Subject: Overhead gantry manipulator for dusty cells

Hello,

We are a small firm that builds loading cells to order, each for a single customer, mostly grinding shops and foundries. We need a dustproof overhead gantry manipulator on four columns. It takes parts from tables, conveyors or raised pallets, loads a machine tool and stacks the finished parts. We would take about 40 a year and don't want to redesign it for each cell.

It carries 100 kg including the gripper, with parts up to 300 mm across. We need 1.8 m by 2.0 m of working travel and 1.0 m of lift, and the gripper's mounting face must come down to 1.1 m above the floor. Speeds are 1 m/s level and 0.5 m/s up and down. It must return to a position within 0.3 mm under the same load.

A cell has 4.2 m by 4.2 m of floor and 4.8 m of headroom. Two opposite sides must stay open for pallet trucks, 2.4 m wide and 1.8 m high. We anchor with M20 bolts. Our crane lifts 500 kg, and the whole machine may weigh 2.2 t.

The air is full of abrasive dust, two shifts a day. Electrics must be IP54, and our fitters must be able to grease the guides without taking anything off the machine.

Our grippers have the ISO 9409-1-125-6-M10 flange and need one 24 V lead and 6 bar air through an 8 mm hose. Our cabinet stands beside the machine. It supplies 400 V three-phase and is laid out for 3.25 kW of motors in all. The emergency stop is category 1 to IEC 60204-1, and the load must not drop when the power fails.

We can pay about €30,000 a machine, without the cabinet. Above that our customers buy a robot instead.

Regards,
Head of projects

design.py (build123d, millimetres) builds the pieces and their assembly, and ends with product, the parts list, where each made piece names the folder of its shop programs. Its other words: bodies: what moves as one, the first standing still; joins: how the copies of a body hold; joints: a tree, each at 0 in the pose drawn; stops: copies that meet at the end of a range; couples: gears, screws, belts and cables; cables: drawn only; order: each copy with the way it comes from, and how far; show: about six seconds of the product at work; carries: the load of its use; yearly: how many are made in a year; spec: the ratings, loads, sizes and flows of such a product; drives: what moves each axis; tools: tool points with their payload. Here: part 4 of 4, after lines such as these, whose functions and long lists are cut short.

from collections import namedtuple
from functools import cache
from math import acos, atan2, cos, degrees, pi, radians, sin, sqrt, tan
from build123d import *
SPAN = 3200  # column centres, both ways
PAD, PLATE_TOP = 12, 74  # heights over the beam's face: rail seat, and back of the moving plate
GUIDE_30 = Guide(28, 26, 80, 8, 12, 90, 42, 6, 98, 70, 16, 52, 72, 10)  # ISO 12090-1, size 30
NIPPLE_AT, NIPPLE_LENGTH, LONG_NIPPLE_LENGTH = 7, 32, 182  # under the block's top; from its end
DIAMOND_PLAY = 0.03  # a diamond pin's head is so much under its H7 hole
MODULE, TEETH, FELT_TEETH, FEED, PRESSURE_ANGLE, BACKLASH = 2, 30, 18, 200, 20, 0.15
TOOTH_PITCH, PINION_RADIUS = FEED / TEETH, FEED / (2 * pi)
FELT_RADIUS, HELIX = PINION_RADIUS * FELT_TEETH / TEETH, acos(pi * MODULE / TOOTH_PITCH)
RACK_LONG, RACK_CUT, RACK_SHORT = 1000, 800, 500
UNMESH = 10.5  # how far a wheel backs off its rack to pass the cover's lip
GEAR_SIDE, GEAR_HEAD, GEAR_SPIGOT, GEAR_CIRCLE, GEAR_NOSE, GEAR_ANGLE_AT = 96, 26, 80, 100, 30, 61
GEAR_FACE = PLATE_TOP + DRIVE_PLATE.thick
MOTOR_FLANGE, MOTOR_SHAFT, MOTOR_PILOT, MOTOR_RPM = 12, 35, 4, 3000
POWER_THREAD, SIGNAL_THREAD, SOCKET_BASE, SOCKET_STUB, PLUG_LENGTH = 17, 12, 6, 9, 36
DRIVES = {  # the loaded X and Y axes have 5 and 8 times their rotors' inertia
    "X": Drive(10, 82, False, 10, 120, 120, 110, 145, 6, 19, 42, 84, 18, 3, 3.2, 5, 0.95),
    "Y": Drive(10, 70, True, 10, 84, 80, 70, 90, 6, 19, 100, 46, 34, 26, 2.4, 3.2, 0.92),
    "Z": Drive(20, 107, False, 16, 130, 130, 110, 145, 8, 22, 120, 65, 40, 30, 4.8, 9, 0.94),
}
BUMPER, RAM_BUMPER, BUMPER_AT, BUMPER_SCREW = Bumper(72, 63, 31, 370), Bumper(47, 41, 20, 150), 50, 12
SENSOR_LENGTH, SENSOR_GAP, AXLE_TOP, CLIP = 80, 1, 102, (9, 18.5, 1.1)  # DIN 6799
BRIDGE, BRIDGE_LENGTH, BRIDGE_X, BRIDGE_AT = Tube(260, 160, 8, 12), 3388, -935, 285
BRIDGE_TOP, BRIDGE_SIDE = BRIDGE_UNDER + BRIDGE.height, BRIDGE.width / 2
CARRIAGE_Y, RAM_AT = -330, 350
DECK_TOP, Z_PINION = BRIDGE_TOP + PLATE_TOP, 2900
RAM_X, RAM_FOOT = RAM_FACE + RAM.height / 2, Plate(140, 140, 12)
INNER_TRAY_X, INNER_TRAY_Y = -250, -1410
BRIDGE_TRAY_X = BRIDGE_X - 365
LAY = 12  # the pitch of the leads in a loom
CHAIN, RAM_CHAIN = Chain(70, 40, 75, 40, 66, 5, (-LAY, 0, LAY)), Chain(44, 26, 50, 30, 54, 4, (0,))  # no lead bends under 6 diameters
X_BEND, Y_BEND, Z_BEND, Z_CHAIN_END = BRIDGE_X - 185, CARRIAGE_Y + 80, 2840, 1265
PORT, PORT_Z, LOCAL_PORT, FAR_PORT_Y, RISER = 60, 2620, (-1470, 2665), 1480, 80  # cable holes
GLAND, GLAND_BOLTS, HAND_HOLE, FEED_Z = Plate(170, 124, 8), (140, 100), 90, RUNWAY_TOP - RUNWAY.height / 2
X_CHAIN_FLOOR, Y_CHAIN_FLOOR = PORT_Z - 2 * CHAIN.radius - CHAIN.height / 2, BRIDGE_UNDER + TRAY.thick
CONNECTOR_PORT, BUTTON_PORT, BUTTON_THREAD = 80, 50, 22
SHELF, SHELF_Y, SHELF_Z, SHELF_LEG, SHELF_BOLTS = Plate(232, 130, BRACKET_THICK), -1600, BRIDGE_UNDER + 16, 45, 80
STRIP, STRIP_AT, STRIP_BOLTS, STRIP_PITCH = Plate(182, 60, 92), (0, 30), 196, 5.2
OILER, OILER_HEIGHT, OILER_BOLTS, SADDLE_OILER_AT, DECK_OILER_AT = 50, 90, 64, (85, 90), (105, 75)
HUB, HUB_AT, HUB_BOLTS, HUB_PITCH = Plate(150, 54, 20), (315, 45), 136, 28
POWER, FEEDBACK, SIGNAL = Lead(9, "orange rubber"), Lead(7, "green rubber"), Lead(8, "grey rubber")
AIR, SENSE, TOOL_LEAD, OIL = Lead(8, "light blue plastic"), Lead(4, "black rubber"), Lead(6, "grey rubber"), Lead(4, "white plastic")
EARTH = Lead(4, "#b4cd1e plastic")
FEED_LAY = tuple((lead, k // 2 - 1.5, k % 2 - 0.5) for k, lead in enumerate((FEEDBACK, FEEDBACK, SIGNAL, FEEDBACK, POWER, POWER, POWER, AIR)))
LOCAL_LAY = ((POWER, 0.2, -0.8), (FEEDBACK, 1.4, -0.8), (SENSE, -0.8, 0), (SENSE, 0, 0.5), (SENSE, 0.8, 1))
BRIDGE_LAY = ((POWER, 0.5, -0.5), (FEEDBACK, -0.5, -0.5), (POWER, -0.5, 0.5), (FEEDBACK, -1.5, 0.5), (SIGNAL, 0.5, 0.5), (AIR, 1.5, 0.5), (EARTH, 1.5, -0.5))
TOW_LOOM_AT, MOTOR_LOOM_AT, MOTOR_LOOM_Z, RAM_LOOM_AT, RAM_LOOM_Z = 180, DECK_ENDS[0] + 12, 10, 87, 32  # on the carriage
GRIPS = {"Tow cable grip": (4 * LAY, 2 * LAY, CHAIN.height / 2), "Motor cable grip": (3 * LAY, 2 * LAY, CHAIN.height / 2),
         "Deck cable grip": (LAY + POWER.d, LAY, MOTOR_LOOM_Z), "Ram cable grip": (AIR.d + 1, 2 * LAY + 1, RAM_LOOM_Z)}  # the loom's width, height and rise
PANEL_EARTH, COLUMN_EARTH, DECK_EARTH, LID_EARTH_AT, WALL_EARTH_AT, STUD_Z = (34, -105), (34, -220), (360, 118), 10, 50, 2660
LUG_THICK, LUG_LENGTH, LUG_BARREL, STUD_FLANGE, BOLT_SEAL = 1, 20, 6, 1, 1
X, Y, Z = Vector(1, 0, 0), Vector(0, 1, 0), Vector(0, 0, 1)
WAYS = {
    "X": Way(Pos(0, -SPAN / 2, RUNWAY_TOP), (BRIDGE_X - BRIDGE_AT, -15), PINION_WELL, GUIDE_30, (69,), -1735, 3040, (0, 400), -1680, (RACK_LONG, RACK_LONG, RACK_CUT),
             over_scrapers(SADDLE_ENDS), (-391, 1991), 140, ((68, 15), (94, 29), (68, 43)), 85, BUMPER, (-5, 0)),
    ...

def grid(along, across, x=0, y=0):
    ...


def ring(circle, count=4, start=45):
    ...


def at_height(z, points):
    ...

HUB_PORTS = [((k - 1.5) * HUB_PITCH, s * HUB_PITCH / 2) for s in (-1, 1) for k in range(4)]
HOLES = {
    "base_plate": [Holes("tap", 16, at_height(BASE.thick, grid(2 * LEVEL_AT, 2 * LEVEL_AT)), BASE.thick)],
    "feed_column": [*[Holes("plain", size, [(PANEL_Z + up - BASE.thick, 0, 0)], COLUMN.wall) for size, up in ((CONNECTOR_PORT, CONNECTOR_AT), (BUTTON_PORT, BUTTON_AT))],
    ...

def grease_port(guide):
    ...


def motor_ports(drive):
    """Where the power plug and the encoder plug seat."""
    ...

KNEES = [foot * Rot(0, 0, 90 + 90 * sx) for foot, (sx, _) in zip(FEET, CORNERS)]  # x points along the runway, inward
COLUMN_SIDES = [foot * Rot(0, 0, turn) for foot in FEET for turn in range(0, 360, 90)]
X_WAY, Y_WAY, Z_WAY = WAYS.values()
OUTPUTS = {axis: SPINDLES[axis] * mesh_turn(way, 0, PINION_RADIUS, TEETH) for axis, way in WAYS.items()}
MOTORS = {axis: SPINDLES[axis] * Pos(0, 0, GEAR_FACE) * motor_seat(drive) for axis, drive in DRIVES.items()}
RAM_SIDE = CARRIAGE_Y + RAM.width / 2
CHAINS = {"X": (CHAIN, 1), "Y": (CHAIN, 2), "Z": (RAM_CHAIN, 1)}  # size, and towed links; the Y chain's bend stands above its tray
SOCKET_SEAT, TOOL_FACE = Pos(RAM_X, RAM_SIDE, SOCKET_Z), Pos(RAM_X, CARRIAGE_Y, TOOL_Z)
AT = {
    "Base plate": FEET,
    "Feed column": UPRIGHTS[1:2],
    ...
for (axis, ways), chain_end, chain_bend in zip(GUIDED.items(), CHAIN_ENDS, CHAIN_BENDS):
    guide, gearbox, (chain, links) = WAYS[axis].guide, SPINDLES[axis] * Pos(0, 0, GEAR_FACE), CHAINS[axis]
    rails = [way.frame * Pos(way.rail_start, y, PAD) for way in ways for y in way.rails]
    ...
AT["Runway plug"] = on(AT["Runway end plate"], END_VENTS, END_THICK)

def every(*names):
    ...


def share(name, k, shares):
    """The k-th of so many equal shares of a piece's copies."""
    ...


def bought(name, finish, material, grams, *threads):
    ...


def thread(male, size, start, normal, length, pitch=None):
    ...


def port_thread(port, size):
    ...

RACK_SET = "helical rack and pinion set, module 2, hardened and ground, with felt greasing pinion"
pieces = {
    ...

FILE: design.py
    **{name: {"bought": size} for size, names in {
        "ISO4762 M16x30": ["Head bolt"],
        "ISO4017 M16x90": ["Ram lock screw"],
        "ISO4762 M12x25": ["Brace bolt", "Tie bolt"],
        "ISO4762 M12x30": ["Foot bolt"],
        "ISO4762 M10x70": ["Rail stop screw", "Ram stop screw"],
        "ISO4762 M10x20": ["X block screw", "Stop screw"],
        "ISO4762 M8x35": ["Drive screw"],
        "ISO4762 M8x30": ["Y block screw", "Z block screw", "Rib screw", "Front screw"],
        "ISO4762 M8x25": ["X rail screw", "Z motor screw"],
        "ISO4762 M8x20": ["Tool screw"],
        "ISO4017 M6x35": ["Push screw"],
        "ISO4762 M6x30": ["Push block screw"],
        "ISO4762 M6x25": ["X rack screw", "Y rack screw", "Z rack screw"],
        "ISO4762 M6x20": ["Y rail screw", "Z rail screw", "Gearbox screw", "X motor screw", "Y motor screw"],
        "ISO4762 M6x16": ["Tow screw", "Chain plate screw"],
        "ISO4762 M5x16": ["Unit screw", "Holder screw"],
        "ISO4762 M5x12": ["Strip screw"],
        "ISO4762 M4x10": ["Connector screw"],
        "ISO7380 M6x20": ["Panel screw", "Gland screw", "Saddle scraper screw", "Deck scraper screw", "Front scraper screw"],
        "ISO7380 M5x16": ["Shelf screw", "Earth bolt"],
        "ISO7380 M5x12": ["X fixed link screw", "Y fixed link screw"],
        "ISO7380 M5x10": ["Tray screw", "Cover screw", "Ram cover screw", "Hood screw", "Skirt screw", "Lid screw", "X towed link screw", "Y towed link screw", "Grip screw"],
        "ISO7380 M5x8": ["Earth screw"],
        "ISO7380 M4x10": ["Socket screw", "Z fixed link screw", "Z towed link screw"],
        "ISO10642 M8x20": ["Pinion screw"],
        "ISO10642 M4x12": ["Flag screw"],
        "ISO4035 M6": ["Push nut"],
        "ISO4035 M16": ["Ram lock nut"],
        "ISO4035 M12x1": ["Lock nut", "Axle nut", "Socket nut"],
        "ISO4032 M5": ["Earth nut"],
        "ISO7089 M12": ["Foot washer"],
        "ISO7089 M8": ["Drive washer"],
        "ISO2338 12x30": ["Head dowel"],
        "ISO2338 10x30": ["Foot dowel"],
        "ISO2338 8x20": ["Datum pin"],
        "ISO2338 6x30": ["X rack dowel", "Y rack dowel", "Z rack dowel", "Front dowel"],
        "ISO2338 6x20": ["Tool dowel"],
        "DIN6799 9": ["Felt clip"],
    }.items() for name in names},
    **{f"{name} rack": bought(RACK_SET, "blackened steel", "steel", round(4.1 * length)) for name, length in (("Long", RACK_LONG), ("Cut", RACK_CUT), ("Short", RACK_SHORT))},
    "Pinion": bought(RACK_SET, "steel", "steel", 640),
    "Felt pinion": bought(RACK_SET, "grey felt", "felt", 12),
    "Felt axle": bought("greasing axle M12x1 for a felt pinion", "steel", "steel", 70, thread(True, SIGNAL_THREAD, (0, 0, AXLE_TOP - 12), -Z, 44, 1)),
    "Key": bought("parallel key DIN 6885 B 8x7x36", "steel", "steel", 16),
    **{f"{name} diamond pin": bought(f"diamond locating pin {size} m6 x 30, head {size - DIAMOND_PLAY:g} h6, hardened", "steel", "steel", round(size ** 2 / 6)) for name, size in (("Head", 12), ("Foot", 10), ("Front", 6))},
    **{name: bought(f"co-polyester profile damper {size.outer} x {size.length}, {size.joules} J in {size.stroke} mm, with M12 screw", "black rubber", "TPE", grams,
                    thread(True, BUMPER_SCREW, (0, 0, 0), -Z, 11)) for name, size, grams in (("Bumper", BUMPER, 205), ("Ram bumper", RAM_BUMPER, 70))},
    **{name: bought(f"grease nipple DIN 71412 M6 with extension, {length} long", "zinc steel", "steel", round(length / 5), thread(True, 6, (0, 0, 0), -Z, 5))
       for name, length in (("Grease nipple", NIPPLE_LENGTH), ("Long grease nipple", LONG_NIPPLE_LENGTH))},
    **{f"{name} grommet": bought(f"split membrane grommet for a {PORT} mm hole, IP54, pierced for the {name.lower()} leads", "black rubber", "rubber NBR", 16)
       for name in ("Feed", "Gland", "Carriage", "Motor")},
    "Vent plug": bought("snap-in dust plug 25", "#0a3cb4 plastic", "TPE", 4),
    "Runway plug": bought("snap-in dust plug 18", "black plastic", "TPE", 2),
    **{f"{name} spacer": bought("spacer sleeve 10 x 6.4 x 4", "zinc steel", "steel", 1.5) for name in ("Panel", "Gland")},
    "Earth lug": bought("serrated ring terminal M5, 2.5 mm2", "tin", "copper", 2),
    "Bolt seal": bought("bonded seal M5, steel with NBR lip", "zinc steel", "steel", 0.4),
    "Earth stud": bought("weld stud ISO 13918 PT M5x10", "copper", "steel", 2, thread(True, 5, (0, 0, STUD_FLANGE), Z, 10)),
    **{name: bought(f"screw-on cable tie mount with tie, round a loom of {width} x {height}", "black plastic", "PA6", 4) for name, (width, height, _) in GRIPS.items()},
    "Sensor": bought("inductive sensor M12x1, flush, 2 mm, PNP normally closed, 24 V, IP67", "chrome", "brass", 45, thread(True, SIGNAL_THREAD, (0, 0, SENSOR_LENGTH - 4), -Z, 50, 1)),
    "Sensor hub": bought("sensor distribution box, 7 x M12 and a 12-pole M12 trunk, 24 V 2 A, IP67", "dark grey plastic", "PA6-GF30", 220,
                         *[port_thread(Pos(x, y, HUB.thick), SIGNAL_THREAD) for x, y in HUB_PORTS]),
    "Power plug": bought("keyed motor plug M17, 630 V 20 A, IP67", "chrome", "zinc", 50, thread(False, POWER_THREAD, (0, 0, 0), Z, SOCKET_STUB + 2, 1)),
    "Encoder plug": bought("keyed encoder plug M12, 8 poles, shielded, IP67", "chrome", "zinc", 25, thread(False, SIGNAL_THREAD, (0, 0, 0), Z, SOCKET_STUB + 2, 1)),
    "Sensor plug": bought("keyed signal plug M12, 2 A, IP67", "black plastic", "PA6", 12, thread(False, SIGNAL_THREAD, (0, 0, 0), Z, SOCKET_STUB + 2, 1)),
    "Tool socket": bought("keyed panel socket M12, 5 poles, 24 V 4 A, IP67", "chrome", "brass", 25, thread(True, SIGNAL_THREAD, (0, 0, 0), Z, 14, 1)),
    "Air coupling": bought("bulkhead air coupling for 8 mm hose, 10 bar", "chrome", "brass", 25, thread(True, SIGNAL_THREAD, (0, 0, 0), Z, 14, 1)),
    "Connector": bought("modular heavy-duty connector 24B, 500 V 16 A, with signal and air modules, IP65", "grey paint", "aluminium", 420),
    "Stop button": bought("emergency stop button 22 mm, 2 NC, 24 V 3 A, IP65", "red plastic", "PA6", 60, thread(True, BUTTON_THREAD, (0, 0, 0), -Z, 14, 1)),
    "Button nut": bought("panel nut M22x1", "black plastic", "PA6", 4, thread(False, BUTTON_THREAD, (0, 0, 0), Z, 6, 1)),
    "Terminal strip": bought("keyed plug-in terminal strip on DIN rail, 70 ways on two decks, with partition and shield clamps, 500 V 20 A", "grey plastic", "PA6", 900),
    "Lubricator": bought("battery-driven grease lubricator 60 cm3, two outlets", "dark grey plastic", "PA6", 400),
}

for name in ("Drive saddle", "Deck", "Front plate"):
    pieces[name]["threads"] = [thread(False, size, p, -Z, depth, 1) for kind, size, points, depth, _ in HOLES[pieces[name]["folder"]] if kind == "fine" for p in points]

for axis, drive in DRIVES.items():
    guide, chain = WAYS[axis].guide, CHAINS[axis][0]
    guideway = f"profile rail guide, size {30 if guide is GUIDE_30 else 25}, {WAYS[axis].rail_length} long, flanged blocks with double wipers"
    gearbox = f"{'right-angle hypoid' if drive.angled else 'planetary'} gearbox {drive.ratio}:1, frame {GEAR_SIDE}, taper roller output bearings 32006, 3 arcmin, IP65"
    motor = (f"{'flat ' * (axis == 'X')}servo motor 400 V {round(drive.torque * MOTOR_RPM * pi / 1500) * 50} W, {drive.torque} N m at {MOTOR_RPM} rpm, IP65, "
             f"absolute encoder, spring-applied brake 24 V {drive.holding} N m")
    carrier = f"energy chain {chain.width} x {chain.height}, R{chain.radius}, with separators, end links and strain relief, for {axis}"
    power_port, signal_port = motor_ports(drive)
    pieces |= {f"{axis} {name}": entry for name, entry in {
        "rail": bought(guideway, "steel", "steel", round(WAYS[axis].rail_length * (4.47 if guide is GUIDE_30 else 3.21))),
        "rail strip": bought(f"self-adhesive rail cover strip, {WAYS[axis].rail_length} long", "stainless steel", "stainless steel 304", round(0.035 * WAYS[axis].rail_length)),
        "block": bought(guideway, "steel", "steel", 1090 if guide is GUIDE_30 else 590,
                        *[thread(False, guide.block_screw, p, -Z, guide.flange) for p in at_height(guide.block_height, grid(guide.along, guide.across))],
                        thread(False, 6, grease_port(guide), X, 8)),
        "gearbox head": bought(gearbox, "blackened steel", "steel", 1500, *[thread(False, 6, p, Z, 15) for p in at_height(0, ring(GEAR_CIRCLE))]),
        "gearbox case": bought(gearbox, "aluminium", "steel", 20 * drive.case),
        "output bearing": bought(gearbox, "steel", "steel", 170),
        "output shaft": bought(gearbox, "steel", "steel", 1000, thread(False, 8, (0, 0, PAD + 1 - GEAR_FACE), Z, 19)),
        "input shaft": bought(gearbox, "steel", "steel", 150),
        "motor adapter": bought(gearbox, "black paint", "aluminium", 28 * drive.adapter, *[thread(False, drive.screw, p, -Z, drive.adapter) for p in at_height(0, ring(drive.circle))]),
        "stator": bought(motor, "#23282c paint", "aluminium", {"X": 2400, "Y": 2000, "Z": 4800}[axis], port_thread(power_port, POWER_THREAD)),
        "rotor": bought(motor, "steel", "steel", {"X": 1550, "Y": 1400, "Z": 1900}[axis]),
        "encoder": bought(motor, "#23282c paint", "aluminium", {"X": 350, "Y": 450, "Z": 1100}[axis], port_thread(signal_port, SIGNAL_THREAD)),
        "brake": bought(motor, "blackened steel", "steel", {"X": 650, "Y": 450, "Z": 1500}[axis]),
        "chain run": bought(carrier, "light grey plastic", "PA6-GF30", 2200 if chain is CHAIN else 700),
        "chain bend": bought(carrier, "light grey plastic", "PA6-GF30", 220 if chain is CHAIN else 80),
    }.items()}

BRIDGE_WELDED = every("Bridge foot", "Idler foot", "Y rail pad", "Bridge arm", "Chain shelf") + share("Rack pad", 1, 2) + ["Cut rack pad-2"]
RAM_WELDED = every("Ram cap", "Ram foot", "Z rail pad", "Z rack pad")
GROMMETS = every("Feed grommet", "Carriage grommet", "Motor grommet")


def column_of(k):
    return ("Column-1", "Feed column-1", "Column-2", "Column-3")[k]


def runway_welded(k):
    drive_side = [*share("Rack pad", 0, 2), "Cut rack pad-1", *every("Runway arm", "Inner arm")] if k == 0 else []
    return [*share("Seat plate", k, 2), *share("Runway end plate", k, 2), *share("Brace pad", k, 2)[1::2], *share("X rail pad", k, 2), *drive_side]


def riders(k, axis):
    """What an axis's moving plate carries of its drive, guides and sensors."""
    common = ("Drive plate", "Drive washer", "Drive screw", "Gearbox screw", "Push block", "Push block screw", "Push screw", "Push nut", "Felt axle", "Felt clip", "Sensor",
              "Lock nut", "Datum pin", "Power plug", "Encoder plug")
    own = ("block", "block screw", "gearbox head", "gearbox case", "output bearing", "motor adapter", "stator", "brake", "encoder", "motor screw", "chain bend", "towed link screw")
    guards = [copy for n in ENDS[axis] for copies in guard_set(n) for copy in copies]
    holder = [] if axis == "Z" else [f"Felt holder-{k + 1}", *share("Holder screw", k, 2)]
    return [copy for name in common for copy in share(name, k, 3)] + every(*[f"{axis} {name}" for name in own]) + guards + holder + every("Axle nut")[2 * k:2 * k + 2]


ENDS = {"X": (0, 1, 2, 3), "Y": (4, 5), "Z": (6, 7)}  # the low and the high end of each way

def stop_set(n):
    """The stop at the n-th end, its bumper and its two screws."""
    name, k = (("End stop", 0), ("Rail stop", 0), ("End stop", 1), ("Rail stop", 1), ("End stop", 2), ("End stop", 3), ("Ram stop", 0), ("Ram stop", 1))[n]
    screws = every("Stop screw" if name == "End stop" else f"{name} screw")
    return every(name)[k], every("Bumper", "Ram bumper")[n], *screws[2 * k:2 * k + 2]


def guard_set(n):
    """The scraper at the n-th end, and its wipers, screws and grease nipples."""
    names, short = ("Saddle scraper", "Deck scraper", "Front scraper"), every("Grease nipple")
    rails = slice(n, n + 1) if n in ENDS["X"] else slice(2 * n - 4, 2 * n - 2)
    return (every(*names)[n:n + 1], every("Saddle wiper", "Carriage wiper")[rails], every(*[f"{name} screw" for name in names])[3 * n:3 * n + 3],
            (short[:4] + every("Long grease nipple") + short[4:])[rails])


def track(k, axis):
    """What an axis's beam carries."""
    return [*[copy for n in ENDS[axis] for copy in stop_set(n)], *[copy for name in ("Flag", "Limit flag", "Flag screw") for copy in share(name, k, 3)],
            *every(*[f"{axis} {name}" for name in ("rail", "rail screw", "rack screw", "rack dowel", "rail strip", "chain run", "fixed link screw")]), *RACK_COPIES[axis]]


RACK_COPIES = {"X": ["Long rack-1", "Long rack-2", "Cut rack-1"], "Y": ["Long rack-3", "Long rack-4", "Cut rack-2"], "Z": ["Long rack-5", "Short rack-1"]}

bodies = {
    "frame": ["Base plate-1"],  # drawn standing free; on site it is levelled, grouted and anchored
    "bridge": ["Bridge-1", *BRIDGE_WELDED, *riders(0, "X"), *track(1, "Y"), "Chain tray-2", *share("Tray screw", 2, 3), *share("Rack cover", 1, 2), *share("Cover screw", 1, 2),
               *GROMMETS, "Earth lug-4", "Earth lug-5", *every("Bolt seal", "Earth bolt", "Earth stud", "Earth nut"), "Lubricator-1", *every("Unit screw")[:2],
               *every("Drive saddle", "Idler saddle", "Skirt", "Skirt screw", "Foot washer", "Foot bolt", "Foot dowel", "Foot diamond pin", "Lid gasket", "Terminal lid",
                      "Lid screw", "Terminal shelf", "Shelf screw", "Terminal strip", "Strip screw")],
    "carriage": ["Deck-1", *riders(1, "Y"), *riders(2, "Z"), "Lubricator-2", *every("Unit screw")[2:], "Earth lug-3", "Earth screw-3", *every(*GRIPS, "Grip screw"),
                 *every("Carriage rib", "Rib screw", "Front plate", "Front screw", "Front dowel", "Front diamond pin", "Ram lock screw", "Ram lock nut", "Tow arm", "Tow screw",
                        "Chain plate", "Chain plate screw", "Sensor hub", "Sensor plug", "Pinion hood", "Hood screw")],
    "ram": ["Ram-1", *RAM_WELDED, *track(2, "Z"),
            *every("Ram rack cover", "Ram cover screw", "Tool plate", "Tool screw", "Tool dowel", "Socket bracket", "Socket screw", "Tool socket", "Air coupling", "Socket nut")],
}

# MAG fillet welds. Runways, bridge and ram are stress relieved and pressed straight to 1 mm before their seats are milled.
# Each dowel is pressed into an undersize hole and locates in an H7 one.
# Cap screws are class 12.9, and the ram lock screw 10.9. All screws but that one are set with medium thread locker, which also seals those that enter a tube.
# Earth lugs lie on bare metal.
joins = [[gasket, lid, "glue"] for gasket, lid in zip(every("Lid gasket"), every("Terminal lid"))]  # self-adhesive, as are the wipers and the rail strips
joins += [[copy, guard_set(n)[0][0], "glue"] for ends in ENDS.values() for n in ends for copy in guard_set(n)[1]]
joins += [[strip, rail, "glue"] for axis in WAYS for strip, rail in zip(every(f"{axis} rail strip"), every(f"{axis} rail"))]
joins += [["Earth stud-1", "Terminal lid-1", "weld"]]  # a stud weld
joins += [[copy, "Bridge-1", "weld"] for copy in BRIDGE_WELDED] + [[copy, "Ram-1", "weld"] for copy in RAM_WELDED]
for k in range(4):
    base, cap, gussets, ribs = f"Base plate-{k + 1}", f"Cap plate-{k + 1}", share("Foot gusset", k, 4), share("Head rib", k, 4)
    joins += [[copy, column_of(k), "weld"] for copy in (base, cap, *gussets, *ribs, f"Brace pad-{2 * k + 1}", f"Tie pad-{k + 1}")]
    joins += [[copy, base, "weld"] for copy in gussets] + [[copy, cap, "weld"] for copy in ribs] + [[f"{name}-{k + 1}", cap, "press"] for name in ("Head dowel", "Head diamond pin")]
    joins += [[copy, f"Runway end plate-{k + 1}", "snap"] for copy in share("Runway plug", k, 4)]
    joins += [[copy, f"Knee brace-{k + 1}", how] for name, how in (("Brace flange", "weld"), ("Vent plug", "snap")) for copy in share(name, k, 4)]
for k, runway in enumerate(every("Drive runway", "Idler runway")):
    joins += [[copy, runway, "weld"] for copy in runway_welded(k)] + [[copy, f"Cross tie-{k + 1}", "weld"] for copy in share("Tie flange", k, 2)]
joins += [[copy, "Bridge-1", "snap"] for copy in GROMMETS] + [["Gland grommet-1", "Gland plate-1", "snap"]]
for k, axis in enumerate("XY"):
    pads = share("Rack pad", k, 2) + [f"Cut rack pad-{k + 1}"]
    joins += [[copy, pad, "press"] for n, pad in enumerate(pads) for copy in share(f"{axis} rack dowel", n, 3)]
for k, plate in enumerate(every("Drive saddle", "Deck", "Front plate")):
    joins += [[copy, plate, "press"] for copy in share("Datum pin", k, 3)]
for name, seat in (("Z rack dowel", "Z rack pad-1"), ("Front dowel", "Deck-1"), ("Front diamond pin", "Deck-1"), ("Tool dowel", "Ram foot-1"),
                   ("Foot dowel", "Drive saddle-1"), ("Foot diamond pin", "Drive saddle-1")):
    joins += [[copy, seat, "press"] for copy in every(name)]

joints, couples, drives, stops = [], [], [], []
for k, (axis, base, link, heading) in enumerate((("X", "frame", "bridge", X), ("Y", "bridge", "carriage", Y), ("Z", "carriage", "ram", Z))):
    way, drive, n = WAYS[axis], DRIVES[axis], k + 1
    carrier = "carriage" if axis == "Z" else link
    pinion, rotor, felt = (f"{axis} {name}" for name in ("pinion", "rotor", "felt"))
    bodies[pinion] = [f"{axis} output shaft-1", *[f"{name}-{n}" for name in ("Pinion", "Key", "Pinion spacer", "Pinion washer", "Pinion screw")]]
    bodies[rotor] = every(f"{axis} rotor", f"{axis} input shaft")
    bodies[felt] = [f"Felt pinion-{n}"]
    joints.append({"name": axis, "type": "slide", "on": base, "moves": link, "at": AT[f"{axis} block"][0].position, "axis": heading, "range": way.travel})
    joints += [{"name": name, "type": "hinge", "on": carrier, "moves": name, "at": at.position, "axis": at.z_axis.direction}
               for name, at in ((pinion, AT[f"{axis} output shaft"][0]), (rotor, MOTORS[axis]), (felt, AT["Felt pinion"][k]))]
    couples += [{"follows": pinion, "drive": axis, "ratio": -degrees(1 / PINION_RADIUS), "between": [f"Pinion-{n}", RACK_COPIES[axis][0]], "unit": True},
                {"follows": rotor, "drive": pinion, "ratio": drive.ratio, "between": [f"{axis} input shaft-1", f"{axis} output shaft-1"], "unit": True},
                {"follows": felt, "drive": axis, "ratio": -degrees(1 / FELT_RADIUS), "unit": True,
                 "between": [f"Felt pinion-{n}", RACK_COPIES[axis][(way.pinion[0] + way.felt - way.rack_start) // RACK_LONG]]}]
    force = int(drive.torque * drive.ratio * drive.efficiency * 1000 / PINION_RADIUS)
    drives.append({"joint": axis, "by": every(f"{axis} stator", f"{axis} rotor"), "rated": force, "peak": 3 * force,
                   "speed": MOTOR_RPM / 60 * FEED / drive.ratio, "brake": True})
    stops += [{"joint": axis, "at": at, "between": [guard_set(end)[0][0], stop_set(end)[1]]} for at, end in zip(way.travel, ENDS[axis])]


# ---- Order of assembly

def put(copies, way=Z, travel=100):
    return {"put": [copies] if isinstance(copies, str) else list(copies), "from": list(Vector(way).normalized()), "travel": travel}


def along_axes(copies, travel=40, sense=1):
    """Each copy comes in along its own z; those that lie alike share a step."""
    batches = {}
    for copy in copies:
        name, _, number = copy.rpartition("-")
        batches.setdefault(tuple(round(sense * v, 6) + 0 for v in AT[name][int(number) - 1].z_axis.direction), []).append(copy)
    return [put(batch, way, travel) for way, batch in batches.items()]


def group(name, first, *steps):
    return {"group": name, "steps": [{"put": [first]}, *steps]}


def meshing(name, axis, shift):
    """A group that is lowered beside the rack and then pushed into mesh."""
    frame = WAYS[axis].frame
    return {"put": [f"@{name}"], "path": [list(frame.y_axis.direction * shift), list(frame.z_axis.direction * 400)]}


def into_box(copy):
    return {"put": [copy], "path": [[-20, 0, 0], [0, -150, 0]]}


def rail_steps(k, axis):
    """Each rail is pressed against its shoulder while its screws are tightened."""
    steps = along_axes(every(f"{axis} rail")) + along_axes(every(f"{axis} rail screw")) + along_axes(every(f"{axis} rail strip"))
    for rack in RACK_COPIES[axis]:
        steps += along_axes([rack])
    for copies in (every(f"{axis} rack screw"), every(f"{axis} rack dowel"), share("Flag", k, 3) + share("Limit flag", k, 3), share("Flag screw", k, 3)):
        steps += along_axes(copies)
    return steps


def block_steps(axis):
    """The high blocks slide on first, from the rails' low end."""
    blocks = every(f"{axis} block")
    batches = (blocks[1::2], blocks[::2]) if axis == "X" else (blocks[2:], blocks[:2])
    return [put(batch, -WAYS[axis].frame.x_axis.direction, 1800) for batch in batches]


def felt_steps(k, axis):
    frame, n, nuts = WAYS[axis].frame, k + 1, every("Axle nut")[2 * k:2 * k + 2]
    up = frame.z_axis.direction
    wheel = [f"{axis} felt", f"Felt axle-{n}", put(f"Felt pinion-{n}", up), put(f"Felt clip-{n}", -frame.y_axis.direction, 20)]
    if axis == "Z":
        return [group(*wheel), put(f"@{axis} felt", -up), put(nuts, up, 40)]
    return [group(*wheel, put(nuts[0], up, 40)), meshing(f"{axis} felt", axis, UNMESH), put(f"Felt holder-{n}", up, 40), put([nuts[1], *share("Holder screw", k, 2)], up, 40)]


def drive_steps(k, axis):
    up, n = WAYS[axis].frame.z_axis.direction, k + 1
    gearbox = every(*[f"{axis} {name}" for name in ("gearbox head", "gearbox case", "output bearing", "output shaft", "input shaft", "motor adapter")])
    motor = every(*[f"{axis} {name}" for name in ("stator", "rotor", "brake", "encoder")])
    return [group(f"{axis} gearbox", f"Drive plate-{n}", put(gearbox, up), put(share("Gearbox screw", k, 3), -up), put(f"Pinion spacer-{n}", -up, 60),
                  put(f"Key-{n}", OUTPUTS[axis].x_axis.direction, 20), put(f"Pinion-{n}", -up, 40), put(f"Pinion washer-{n}", -up, 20), put(f"Pinion screw-{n}", -up, 30)),
            meshing(f"{axis} gearbox", axis, 4.5 if axis == "X" else UNMESH),
            *[put(share(name, k, 3), up, 40) for name in ("Drive washer", "Drive screw", "Push block", "Push block screw")],
            *along_axes([f"Push nut-{n}"]), *along_axes([f"Push screw-{n}"]),
            put(motor, MOTORS[axis].z_axis.direction), *along_axes(every(f"{axis} motor screw"), 200), *along_axes([f"Power plug-{n}", f"Encoder plug-{n}"], 20)]


def sensor_steps(k):
    return along_axes(share("Sensor", k, 3), 100) + along_axes(share("Lock nut", k, 3))


def end_steps(axis):
    """The scrapers slide on over the rails' ends with their wipers; then the stops close the way."""
    frame, steps = WAYS[axis].frame, []
    along = frame.x_axis.direction
    for n in ENDS[axis]:
        (plate,), wipers, screws, nipples = guard_set(n)
        stop, bumper, *stop_screws = stop_set(n)
        outward = along if n % 2 else -along
        steps += [group(f"scraper {n + 1}", plate, put(wipers, -outward, 20)), put(f"@scraper {n + 1}", outward, 2200), put(screws, outward, 40), put(nipples, outward, 200),
                  group(f"stop {n + 1}", stop, *along_axes([bumper])), put(f"@stop {n + 1}", frame.z_axis.direction), *along_axes(stop_screws, 90)]
    return steps


def chain_steps(axis, way, travel):
    return [put(every(f"{axis} chain run", f"{axis} chain bend"), way, travel), *along_axes(every(f"{axis} fixed link screw"), 60)]


order = []
for k in range(4):
    order += [group(f"column {k + 1}", f"Base plate-{k + 1}", put(column_of(k)), put(share("Foot gusset", k, 4)), put(f"Cap plate-{k + 1}"),
                    *[put(share("Head rib", n, 16), COLUMN_SIDES[n].x_axis.direction, 300) for n in range(4 * k, 4 * k + 4)],
                    *along_axes([f"Brace pad-{2 * k + 1}", f"Tie pad-{k + 1}"]), put([f"Head dowel-{k + 1}", f"Head diamond pin-{k + 1}"])), put(f"@column {k + 1}")]
for k, runway in enumerate(every("Drive runway", "Idler runway")):
    drive_side = [*map(put, share("Rack pad", 0, 2)), put("Cut rack pad-1"), put(every("Runway arm"), -Z), put(every("Inner arm"), Y)] if k == 0 else []
    order += [group(f"runway {k + 1}", runway, *along_axes(share("Runway end plate", k, 2)), put(share("Seat plate", k, 2), -Z), put(share("Brace pad", k, 2)[1::2], -Z),
                    *map(put, share("X rail pad", k, 2)), *drive_side), put(f"@runway {k + 1}")]
order += along_axes(every("Head bolt", "Runway plug"))
for k, knee in enumerate(KNEES):
    order += [group(f"brace {k + 1}", f"Knee brace-{k + 1}", *along_axes(share("Brace flange", k, 4), sense=-1), *along_axes(share("Vent plug", k, 4))),
              put(f"@brace {k + 1}", knee.x_axis.direction - Z), *along_axes(share("Brace bolt", k, 4), 900)]
for k, side in enumerate((-1, 1)):
    order += [group(f"tie {k + 1}", f"Cross tie-{k + 1}", *along_axes(share("Tie flange", k, 2), sense=-1)), put(f"@tie {k + 1}", X * side, 400), *along_axes(share("Tie bolt", k, 2), 600)]
order += [
    put(["Cable tray-1", "Chain tray-1"]), put(share("Tray screw", 0, 3) + share("Tray screw", 1, 3)),
    group("gland", "Gland plate-1", put("Gland grommet-1", Y)), put("Gland gasket-1", Y), put(every("Gland spacer"), Y), put("@gland", Y), put(every("Gland screw"), Y),
    group("panel", "Connector panel-1", put("Connector-1", Y), put(every("Connector screw"), Y), put("Stop button-1", Y), put("Button nut-1", -Y)),
    put("Panel gasket-1", Y), put(every("Panel spacer"), Y), put("@panel", Y), put(every("Panel screw"), Y), put(every("Earth lug")[:2], Y), put(every("Earth screw")[:2], Y),
    *rail_steps(0, "X"), *block_steps("X"),
    group("drive saddle", "Drive saddle-1", put("Skirt-1", -Z), put(share("Skirt screw", 0, 2) + share("Datum pin", 0, 3), -Z)), meshing("drive saddle", "X", 2),
    group("idler saddle", "Idler saddle-1", put("Skirt-2", -Z), put(share("Skirt screw", 1, 2), -Z)), put("@idler saddle"),
    put(every("X block screw")), put(every("Foot dowel", "Foot diamond pin")), *felt_steps(0, "X"), *sensor_steps(0), *end_steps("X"),
    put("Lubricator-1"), put(every("Unit screw")[:2], Z, 120),
    group("bridge", "Bridge-1", put(every("Bridge foot", "Idler foot", "Bridge arm"), -Z), *map(put, [*share("Rack pad", 1, 2), "Cut rack pad-2", *every("Y rail pad")]), put("Chain shelf-1", -X)),
    put("@bridge"), put(every("Foot washer"), Z, 200), put(every("Foot bolt"), Z, 200), *along_axes(GROMMETS, 12),
    *rail_steps(1, "Y"), put("Rack cover-3"), put("Rack cover-4"), put(share("Cover screw", 1, 2)), *block_steps("Y"),
    group("terminals", "Terminal shelf-1", put("Terminal strip-1"), put(every("Strip screw"), Z, 120)), put("@terminals", -Y, 200),
    put("Bolt seal-1", X), put(every("Shelf screw", "Earth bolt"), X), into_box("Earth lug-4"), into_box("Earth nut-1"),
    group("near lid", "Terminal lid-1", *[put(copy, Y) for copy in ("Earth stud-1", "Lid gasket-1", "Earth lug-5", "Earth nut-2")]), put("@near lid", -Y),
    group("far lid", "Terminal lid-2", put("Lid gasket-2", -Y)), put("@far lid", Y), *along_axes(every("Lid screw")),
    put("Chain tray-2"), put(share("Tray screw", 2, 3)), *chain_steps("X", -X, 2800), put(every("X towed link screw")), *chain_steps("Y", Z, 200),
    *drive_steps(0, "X"), {"put": ["Rack cover-1"], "path": [[1100, 0, 0], [0, 0, 100]]}, put("Rack cover-2"), put(share("Cover screw", 0, 2)),

    # On the bench the Z blocks go on their rails first, and are screwed to the front plate as they stand there. The crane then sets the whole carriage on the Y blocks.
    group("ram", "Ram-1", put("Ram cap-1"), put("Ram foot-1", -Z), put(every("Z rail pad", "Z rack pad"), -X), put("Tool dowel-1", -Z), *rail_steps(2, "Z"),
          put("Ram rack cover-1", -X), put(every("Ram cover screw"), -X), *block_steps("Z")),
    group("front plate", "Front plate-1", put(share("Datum pin", 2, 3), X), *felt_steps(2, "Z")),
    group("carriage", "Deck-1", put(share("Datum pin", 1, 3), -Z), put(every("Front dowel", "Front diamond pin"), X), put(every("Carriage rib")), put(every("Rib screw"), -Z),
          put("@front plate", X), put(every("Front screw"), X), {"put": ["@ram"], "path": [[0, UNMESH, 0], [300, 0, 0]]}, put(every("Z block screw"), -X), *end_steps("Z"),
          put("Ram lock nut-1", -X, 20), put("Ram lock screw-1", -X, 120)),
    {"put": ["@carriage"], "path": [[-2, 0, 0], [0, 0, 60], [450, 0, 0], [0, 0, 2200]]}, put(every("Y block screw")), *end_steps("Y"),
    *felt_steps(1, "Y"), *sensor_steps(1), *drive_steps(1, "Y"), put("Tow arm-1", Y, 500), put(every("Tow screw"), -X), put(every("Y towed link screw")),
    put([*every(*GRIPS), "Earth lug-3"], Z, 200), put([*every("Grip screw"), "Earth screw-3"], Z, 200), *sensor_steps(2), *drive_steps(2, "Z"),
    put("Pinion hood-1", X, 200), put(every("Hood screw"), X), put(["Lubricator-2", "Sensor hub-1"]), put(every("Unit screw")[2:], Z, 120), put(every("Sensor plug"), Z, 20),
    *chain_steps("Z", Y, 200), put("Chain plate-1", -Z), put(every("Chain plate screw"), Y), put(every("Z towed link screw"), Y),
    put("Socket bracket-1", Y), put(every("Socket screw"), Y), put(every("Tool socket", "Air coupling"), -Z, 30), put(every("Socket nut"), Z, 30),
    put("Tool plate-1", -Z), put(every("Tool screw"), -Z),
]


# ---- Cables

def within(body, *points):
    return [(body, Vector(p)) for p in points]


def beside(course, offset):
    """The course of one lead of a loom, which starts so far off the loom's middle."""
    headings = [(b - a).normalized() for (_, a), (_, b) in zip(course, course[1:])]
    offset, shifted = Vector(offset) * LAY, []
    for (body, corner), before, after in zip(course, headings[:1] + headings, headings + headings[-1:]):
        mitre = offset - before * (offset.dot(before + after) / before.dot(before + after))
        shifted.append((body, corner + mitre))
        offset = mitre - after * mitre.dot(after)
    return shifted


def cable(lead, course):
    """A cable along these corners, each rounded to 3.5 diameters, or to the chain's radius in a chain's bend."""
    legs = [b - a for (_, a), (_, b) in zip(course, course[1:])]
    through = [[*course[0], legs[0].normalized()]]
    u_turns = [k for k in range(1, len(legs) - 1) if course[k - 1][0] != course[k + 2][0] and legs[k - 1].get_angle(legs[k + 1]) > 179]
    for k, (body, corner) in enumerate(course[1:-1]):
        before, after = legs[k], legs[k + 1]
        radius = 2 * CHAIN.radius if k in u_turns or k + 1 in u_turns else 3.5 * lead.d
        back = min(max(radius * tan(radians(before.get_angle(after)) / 2), 2), before.length / 2, after.length / 2)
        for heading, sign in ((before.normalized(), -1), (after.normalized(), 1)):
            if (corner + heading * sign * back - through[-1][1]).length > 2:
                through.append([body, corner + heading * sign * back, heading])
    return {"d": lead.d, "finish": lead.finish, "through": [*through, [*course[-1], legs[-1].normalized()]]}


def tip(name, k, length):
    return (AT[name][k] * Pos(0, 0, length)).position


def on_carriage(*points):
    return within("carriage", *[(BRIDGE_X + x, CARRIAGE_Y + y, DECK_TOP + z) for x, y, z in points])


def hop(start, end, height):
    """Up from one terminal on the carriage, across at this height over the deck, and down to another."""
    return within("carriage", start, (start.X, start.Y, DECK_TOP + height), (end.X, end.Y, DECK_TOP + height), end)


STRIP_FACE, PORT_LANE, STRIP_IN, STRIP_OUT = SHELF_Y + STRIP_AT[1] + STRIP.width / 2, BRIDGE_X - 75, BRIDGE_X + 15, BRIDGE_X + 68
X_RUN, Y_RUN, Z_RUN = X_CHAIN_FLOOR + CHAIN.height / 2, Y_CHAIN_FLOOR + CHAIN.height / 2, RAM_SIDE + RAM_CHAIN.height / 2
Y_TOWED, Z_TOWED = Y_RUN + 2 * CHAIN.radius, Z_RUN + 2 * RAM_CHAIN.radius
CONNECTOR_BACK, FEED_X, FEED_Y, ON_SHELF = tip("Connector", 0, 0), SPAN / 2, -SPAN / 2, BRIDGE_X - TOW_LOOM_AT

# Loops inside the bridge's end let the terminal shelf slide out 200 mm for wiring.
# Each lead is gripped at both ends of its chain. Its length for the travel toward the low ends lies in the chain's upper run, which isn't drawn
FEED_FOLD, LOCAL_FOLD, JOG = INNER_TRAY_Y + 150, LOCAL_PORT[0] + 150, (-900, -1050)


def fold(start, turn, z):
    """From a port in the bridge's wall along the beam, and back to the terminal strip."""
    return within("bridge", (PORT_LANE, start, z), (PORT_LANE, turn, z), (STRIP_IN, turn, z), (STRIP_IN, STRIP_FACE, z))


FEED_LOOM = fold(INNER_TRAY_Y, FEED_FOLD, PORT_Z)[::-1] + within("bridge", *[(X_BEND - CHAIN.radius, INNER_TRAY_Y, z) for z in (PORT_Z, X_RUN)])
FEED_LOOM += within("frame", tip("X chain run", 0, CHAIN.height / 2), *[(FEED_X - back, INNER_TRAY_Y, z) for back, z in ((400, X_RUN), (250, FEED_Z), (0, FEED_Z))],
                    (FEED_X, FEED_Y, FEED_Z), (FEED_X, FEED_Y, CONNECTOR_BACK.Z), CONNECTOR_BACK)
LOCAL_LOOM = within("bridge", (BRIDGE_X - BRIDGE_SIDE - 15, *LOCAL_PORT)) + fold(LOCAL_PORT[0], LOCAL_FOLD, LOCAL_PORT[1])
BRIDGE_LOOM = within("carriage", (ON_SHELF, CARRIAGE_Y + 130, Y_TOWED), *[(x, CARRIAGE_Y + 220, Y_TOWED) for x in (ON_SHELF, BRIDGE_TRAY_X)],
                     *[(BRIDGE_TRAY_X, Y_BEND - CHAIN.radius, z) for z in (Y_TOWED, Y_RUN)])
BRIDGE_LOOM += within("bridge", tip("Y chain run", 0, CHAIN.height / 2),
                      *[(x, FAR_PORT_Y, z) for x, z in ((BRIDGE_TRAY_X, Y_RUN), (BRIDGE_TRAY_X + 90, Y_RUN), (ON_SHELF, PORT_Z), (STRIP_OUT, PORT_Z))],
                      (STRIP_OUT, JOG[0], PORT_Z), (STRIP_OUT, STRIP_FACE, PORT_Z))
RAM_LOOM = on_carriage((-RAM_LOOM_AT, 115, RAM_LOOM_Z))
RAM_LOOM += within("carriage", *[(BRIDGE_X + x, Z_TOWED, DECK_TOP + z) for x, z in ((-RAM_LOOM_AT, RAM_LOOM_Z), (60, RAM_LOOM_Z), (150, -40), (RAM_X - BRIDGE_X, -40))],
                   *[(RAM_X, y, Z_BEND + RAM_CHAIN.radius) for y in (Z_TOWED, Z_RUN)])
RAM_LOOM += within("ram", (RAM_X, Z_RUN, Z_CHAIN_END), (RAM_X, Z_RUN, Z_CHAIN_END - 50))
# At their end the feed leads close up to pass the panel's cut-out, and fan out over the connector's modules.
FEED_LEADS = [beside(FEED_LOOM, (u, 0, -v))[:-1] + within("frame", CONNECTOR_BACK + (7.5 * u, 0, 7 * (k // 2 % 2) - 2 * LAY * v)) for k, (_, u, v) in enumerate(FEED_LAY)]
LOCAL_LEADS = [beside(LOCAL_LOOM, (0, u, -v)) for _, u, v in LOCAL_LAY]
BRIDGE_LEADS = [beside(BRIDGE_LOOM, (u, 0, v)) for _, u, v in BRIDGE_LAY]

# Supplies, all from the cabinet by way of the connector on the right-hand near column:
#   400 V 3~: mains, isolator, 16 A breaker, filter and two contactors in series feed three servo drives, which limit their motors' current.
#   24 V, 10 A: logic supply, fused at 2 A each for sensors and tool and for the stop circuit, and at 4 A for the brakes.   5 V, 0.3 A: each drive feeds its encoder.
#   Air, 6 bar: one unbroken hose from the connector through all three chains to the coupling on the ram; the valve belongs to the tool.
# X, Y and Z motors (2.8, 2.2 and 4.2 A; 8.4, 6.6 and 12.6 A at peak): each from its drive by an orange 4 x 1 + 2 x 0.5 mm2 cable, the terminal strip and an M17 plug.
# X, Y and Z encoders: each to its drive by a green cable, the terminal strip and an M12 plug.
# X, Y and Z brakes (24 V; 0.6, 0.5 and 0.8 A): each by the pair in its motor's cable, through its drive's brake output and two contacts of the safety relay in series.
#   One stuck output or contact therefore holds no brake open. Without power the Z brake holds 3 times the loaded ram.
# Nine sensors (10 mA each): by the grey 16 x 0.25 mm2 cable, X by the terminal strip, Y and Z by the distribution box.
#   Each limit sensor goes to its drive's overtravel input, which brakes at peak torque; the reference sensors go to PLC inputs.
# Tool socket (24 V, 1 A): a PLC output and input, by the distribution box and the Z chain.
# Stop button: two channels to the safety relay, for a category 1 stop (IEC 60204-1). Its instant contacts make all three drives brake at peak torque into the braking
#   resistor: X is at rest in 0.25 s and 125 mm. After 0.4 s its delayed contacts drop the brakes, the drives' safe torque off inputs and both contactors.
#   If the mains fail, the brakes close by their springs and the drives short their motors' windings: X stops within 250 mm, Y within 170 mm and Z within 45 mm.
#   The cell's fence and door switch are the site's, on the same relay.
# Earth: the motor cables' earth cores reach each motor, and the terminal strip, from which leads go to the studs of bridge and lid and to the deck.
#   The site's protective conductor lands on the column's earth screw, and a strap joins the panel to it.
cables = [cable(lead, course) for (lead, _, _), course in zip(FEED_LAY, FEED_LEADS) if lead is not AIR]
button, contact = tip("Stop button", 0, -40), CONNECTOR_BACK + Z * 28
cables.append(cable(TOOL_LEAD, within("frame", button, button - Y * 40, (contact.X, button.Y - 40, contact.Z), contact)))

for n, (lead, name, lay) in enumerate(((POWER, "Power plug", -0.5), (FEEDBACK, "Encoder plug", 0.5))):
    x_plug, y_plug, z_plug = (tip(name, k, PLUG_LENGTH) for k in range(3))
    loom = LOCAL_LEADS[n]
    cables.append(cable(lead, within("bridge", x_plug, x_plug + Y * (92 + 16 * lay), loom[0][1] - X * 25) + loom))
    loom = BRIDGE_LEADS[n]
    (x, _, z), edge, out = loom[0][1], Y_WAY.pinion[0] + MOTOR_LOOM_AT - lay * LAY, y_plug - Y * (72 + 24 * lay)
    cables.append(cable(lead, within("carriage", y_plug, out, (BRIDGE_X + 50, out.Y, out.Z - 30), (BRIDGE_X - 40, edge, DECK_TOP + MOTOR_LOOM_Z),
                                     (x, edge, DECK_TOP + MOTOR_LOOM_Z), (x, edge, z)) + loom))
    loom = BRIDGE_LEADS[n + 2]
    (x, _, z), y = loom[0][1], z_plug.Y - 64
    cables.append(cable(lead, within("carriage", z_plug, (z_plug.X, y, z_plug.Z), (x, y, DECK_TOP + 20), (x, y, z)) + loom))

hub_plugs = [tip("Sensor plug", k, PLUG_LENGTH) for k in range(len(HUB_PORTS))]
for k, (y_port, z_port) in enumerate(((1, 0), (6, 5), (2, 4))):
    x_sensor, y_sensor, z_sensor = (tip("Sensor", 3 * n + k, SENSOR_LENGTH) for n in range(3))
    loom = LOCAL_LEADS[k + 2]
    _, y, z = loom[0][1]
    cables.append(cable(SENSE, within("bridge", x_sensor, (x_sensor.X, x_sensor.Y, z), (x_sensor.X, y, z)) + loom))
    cables.append(cable(SENSE, hop(y_sensor, hub_plugs[y_port], 85 + 6 * (k % 2))))
    cables.append(cable(SENSE, within("carriage", z_sensor) + hop(z_sensor - X * 40, hub_plugs[z_port], 85 + 6 * (k % 2))))

loom = BRIDGE_LEADS[4]
cables.append(cable(SIGNAL, hop(hub_plugs[7], Vector(loom[0][1].X, hub_plugs[7].Y, loom[0][1].Z), 108) + loom))
for lead, name, lay in ((TOOL_LEAD, "Tool socket", 0.6), (AIR, "Air coupling", -0.6)):
    loom, end = beside(RAM_LOOM, (0, 0, lay)), tip(name, 0, 14)
    x, y, z = loom[0][1]
    if lead is AIR:
        near, far, under = FEED_LEADS[-1][3][1], BRIDGE_LEADS[5][-2][1], PORT_Z - 24
        start = FEED_LEADS[-1][:2:-1] + within("bridge", (near.X, FEED_FOLD, near.Z), (near.X, JOG[1], under), (far.X, JOG[1], under)) + BRIDGE_LEADS[5][-2::-1]
        rise = start[-1][1] - Y * 100
        start += within("carriage", rise, (rise.X, rise.Y, z), (x, rise.Y, z))
    else:
        start = hop(hub_plugs[3], Vector(x, y - 70, z), 96)[:3] + within("carriage", (x, y - 25, z))
    cables.append(cable(lead, start + loom + within("ram", end + Z * 35, end)))

column_lug, panel_lug, deck_lug, wall_lug, lid_lug = ((at * Pos(LUG_LENGTH, 0, LUG_BARREL / 2)).position for at in AT["Earth lug"])
(x, _, z), front, top = BRIDGE_LEADS[6][0][1], STRIP_FACE - STRIP.width, STUD_Z + 48
cables += [cable(EARTH, course) for course in (
    within("frame", column_lug, column_lug + Z * 12, panel_lug - Z * 32, panel_lug),
    within("carriage", deck_lug, (x, deck_lug.Y, deck_lug.Z), (x, deck_lug.Y, z)) + BRIDGE_LEADS[6],
    within("bridge", wall_lug, (wall_lug.X, wall_lug.Y, top), (STRIP_OUT, wall_lug.Y, top), (STRIP_OUT, wall_lug.Y, STUD_Z), (STRIP_OUT, front, STUD_Z)),
    within("bridge", lid_lug, *[(lid_lug.X, y, z) for y, z in ((lid_lug.Y, top), (front - 66, top), (front - 66, PORT_Z), (front - 30, PORT_Z), (front - 30, STUD_Z), (front, STUD_Z))]))]

x_axle, y_axle, z_axle = (tip("Felt axle", k, AXLE_TOP) for k in range(3))
for k, axle in enumerate((x_axle, y_axle)):
    oiler = tip("Lubricator", k, axle.Z + 28 - AT["Lubricator"][k].position.Z)
    outlet = oiler + (axle + Z * 28 - oiler).normalized() * OILER / 2
    cables.append(cable(OIL, within(("bridge", "carriage")[k], outlet, axle + Z * 28, axle)))
outlet = tip("Lubricator", 1, z_axle.Z - DECK_TOP) + Y * OILER / 2
cables.append(cable(OIL, within("carriage", outlet, (outlet.X, z_axle.Y, outlet.Z), z_axle)))

product = {
    "name": "Dust-protected overhead gantry manipulator",
    "yearly": 40,
    "pieces": pieces,
    "bodies": bodies,
    "joins": joins,
    "joints": joints,  # from bumper to bumper; the controller has braked to rest 10 mm before each limit sensor
    "stops": stops,  # should a limit sensor fail, the bumpers take the loaded axis at full speed: 360 of 740 J on X, 150 of 370 J on Y, 140 of 150 J on Z, without the motor's push
    "couples": couples,  # each wheel runs over all racks of its axis; only the one that it stands on is named
    "drives": drives,
    "tools": [{"on": "Tool plate-1", "at": TOOL_FACE.position, "payload_kg": 100}],
    "carries": [{"on": ["Tool plate-1"], "newtons": 1000}],
    "cables": cables,
    "order": order,  # leads are drawn in, and laid into their split grommets, before the panel, the gland plate and the lids close
    "show": [{"move": {"Z": 500}, "seconds": 1.1}, {"move": {"X": 1800, "Y": 1300, "Z": 1150}, "seconds": 2.1}, {"move": {"Z": 450}, "seconds": 1.5},
             {"move": {"X": 0, "Y": 0, "Z": 550}, "seconds": 2.1}, {"move": {"Z": 0}, "seconds": 1.2}],
    "spec": {"grams": 1900000, "size": [3720, 3760, 3064], "volts": 400, "watts": 3250, "ip": 54, "mates": [["Tool plate-1", "PCD 125"]]},
}
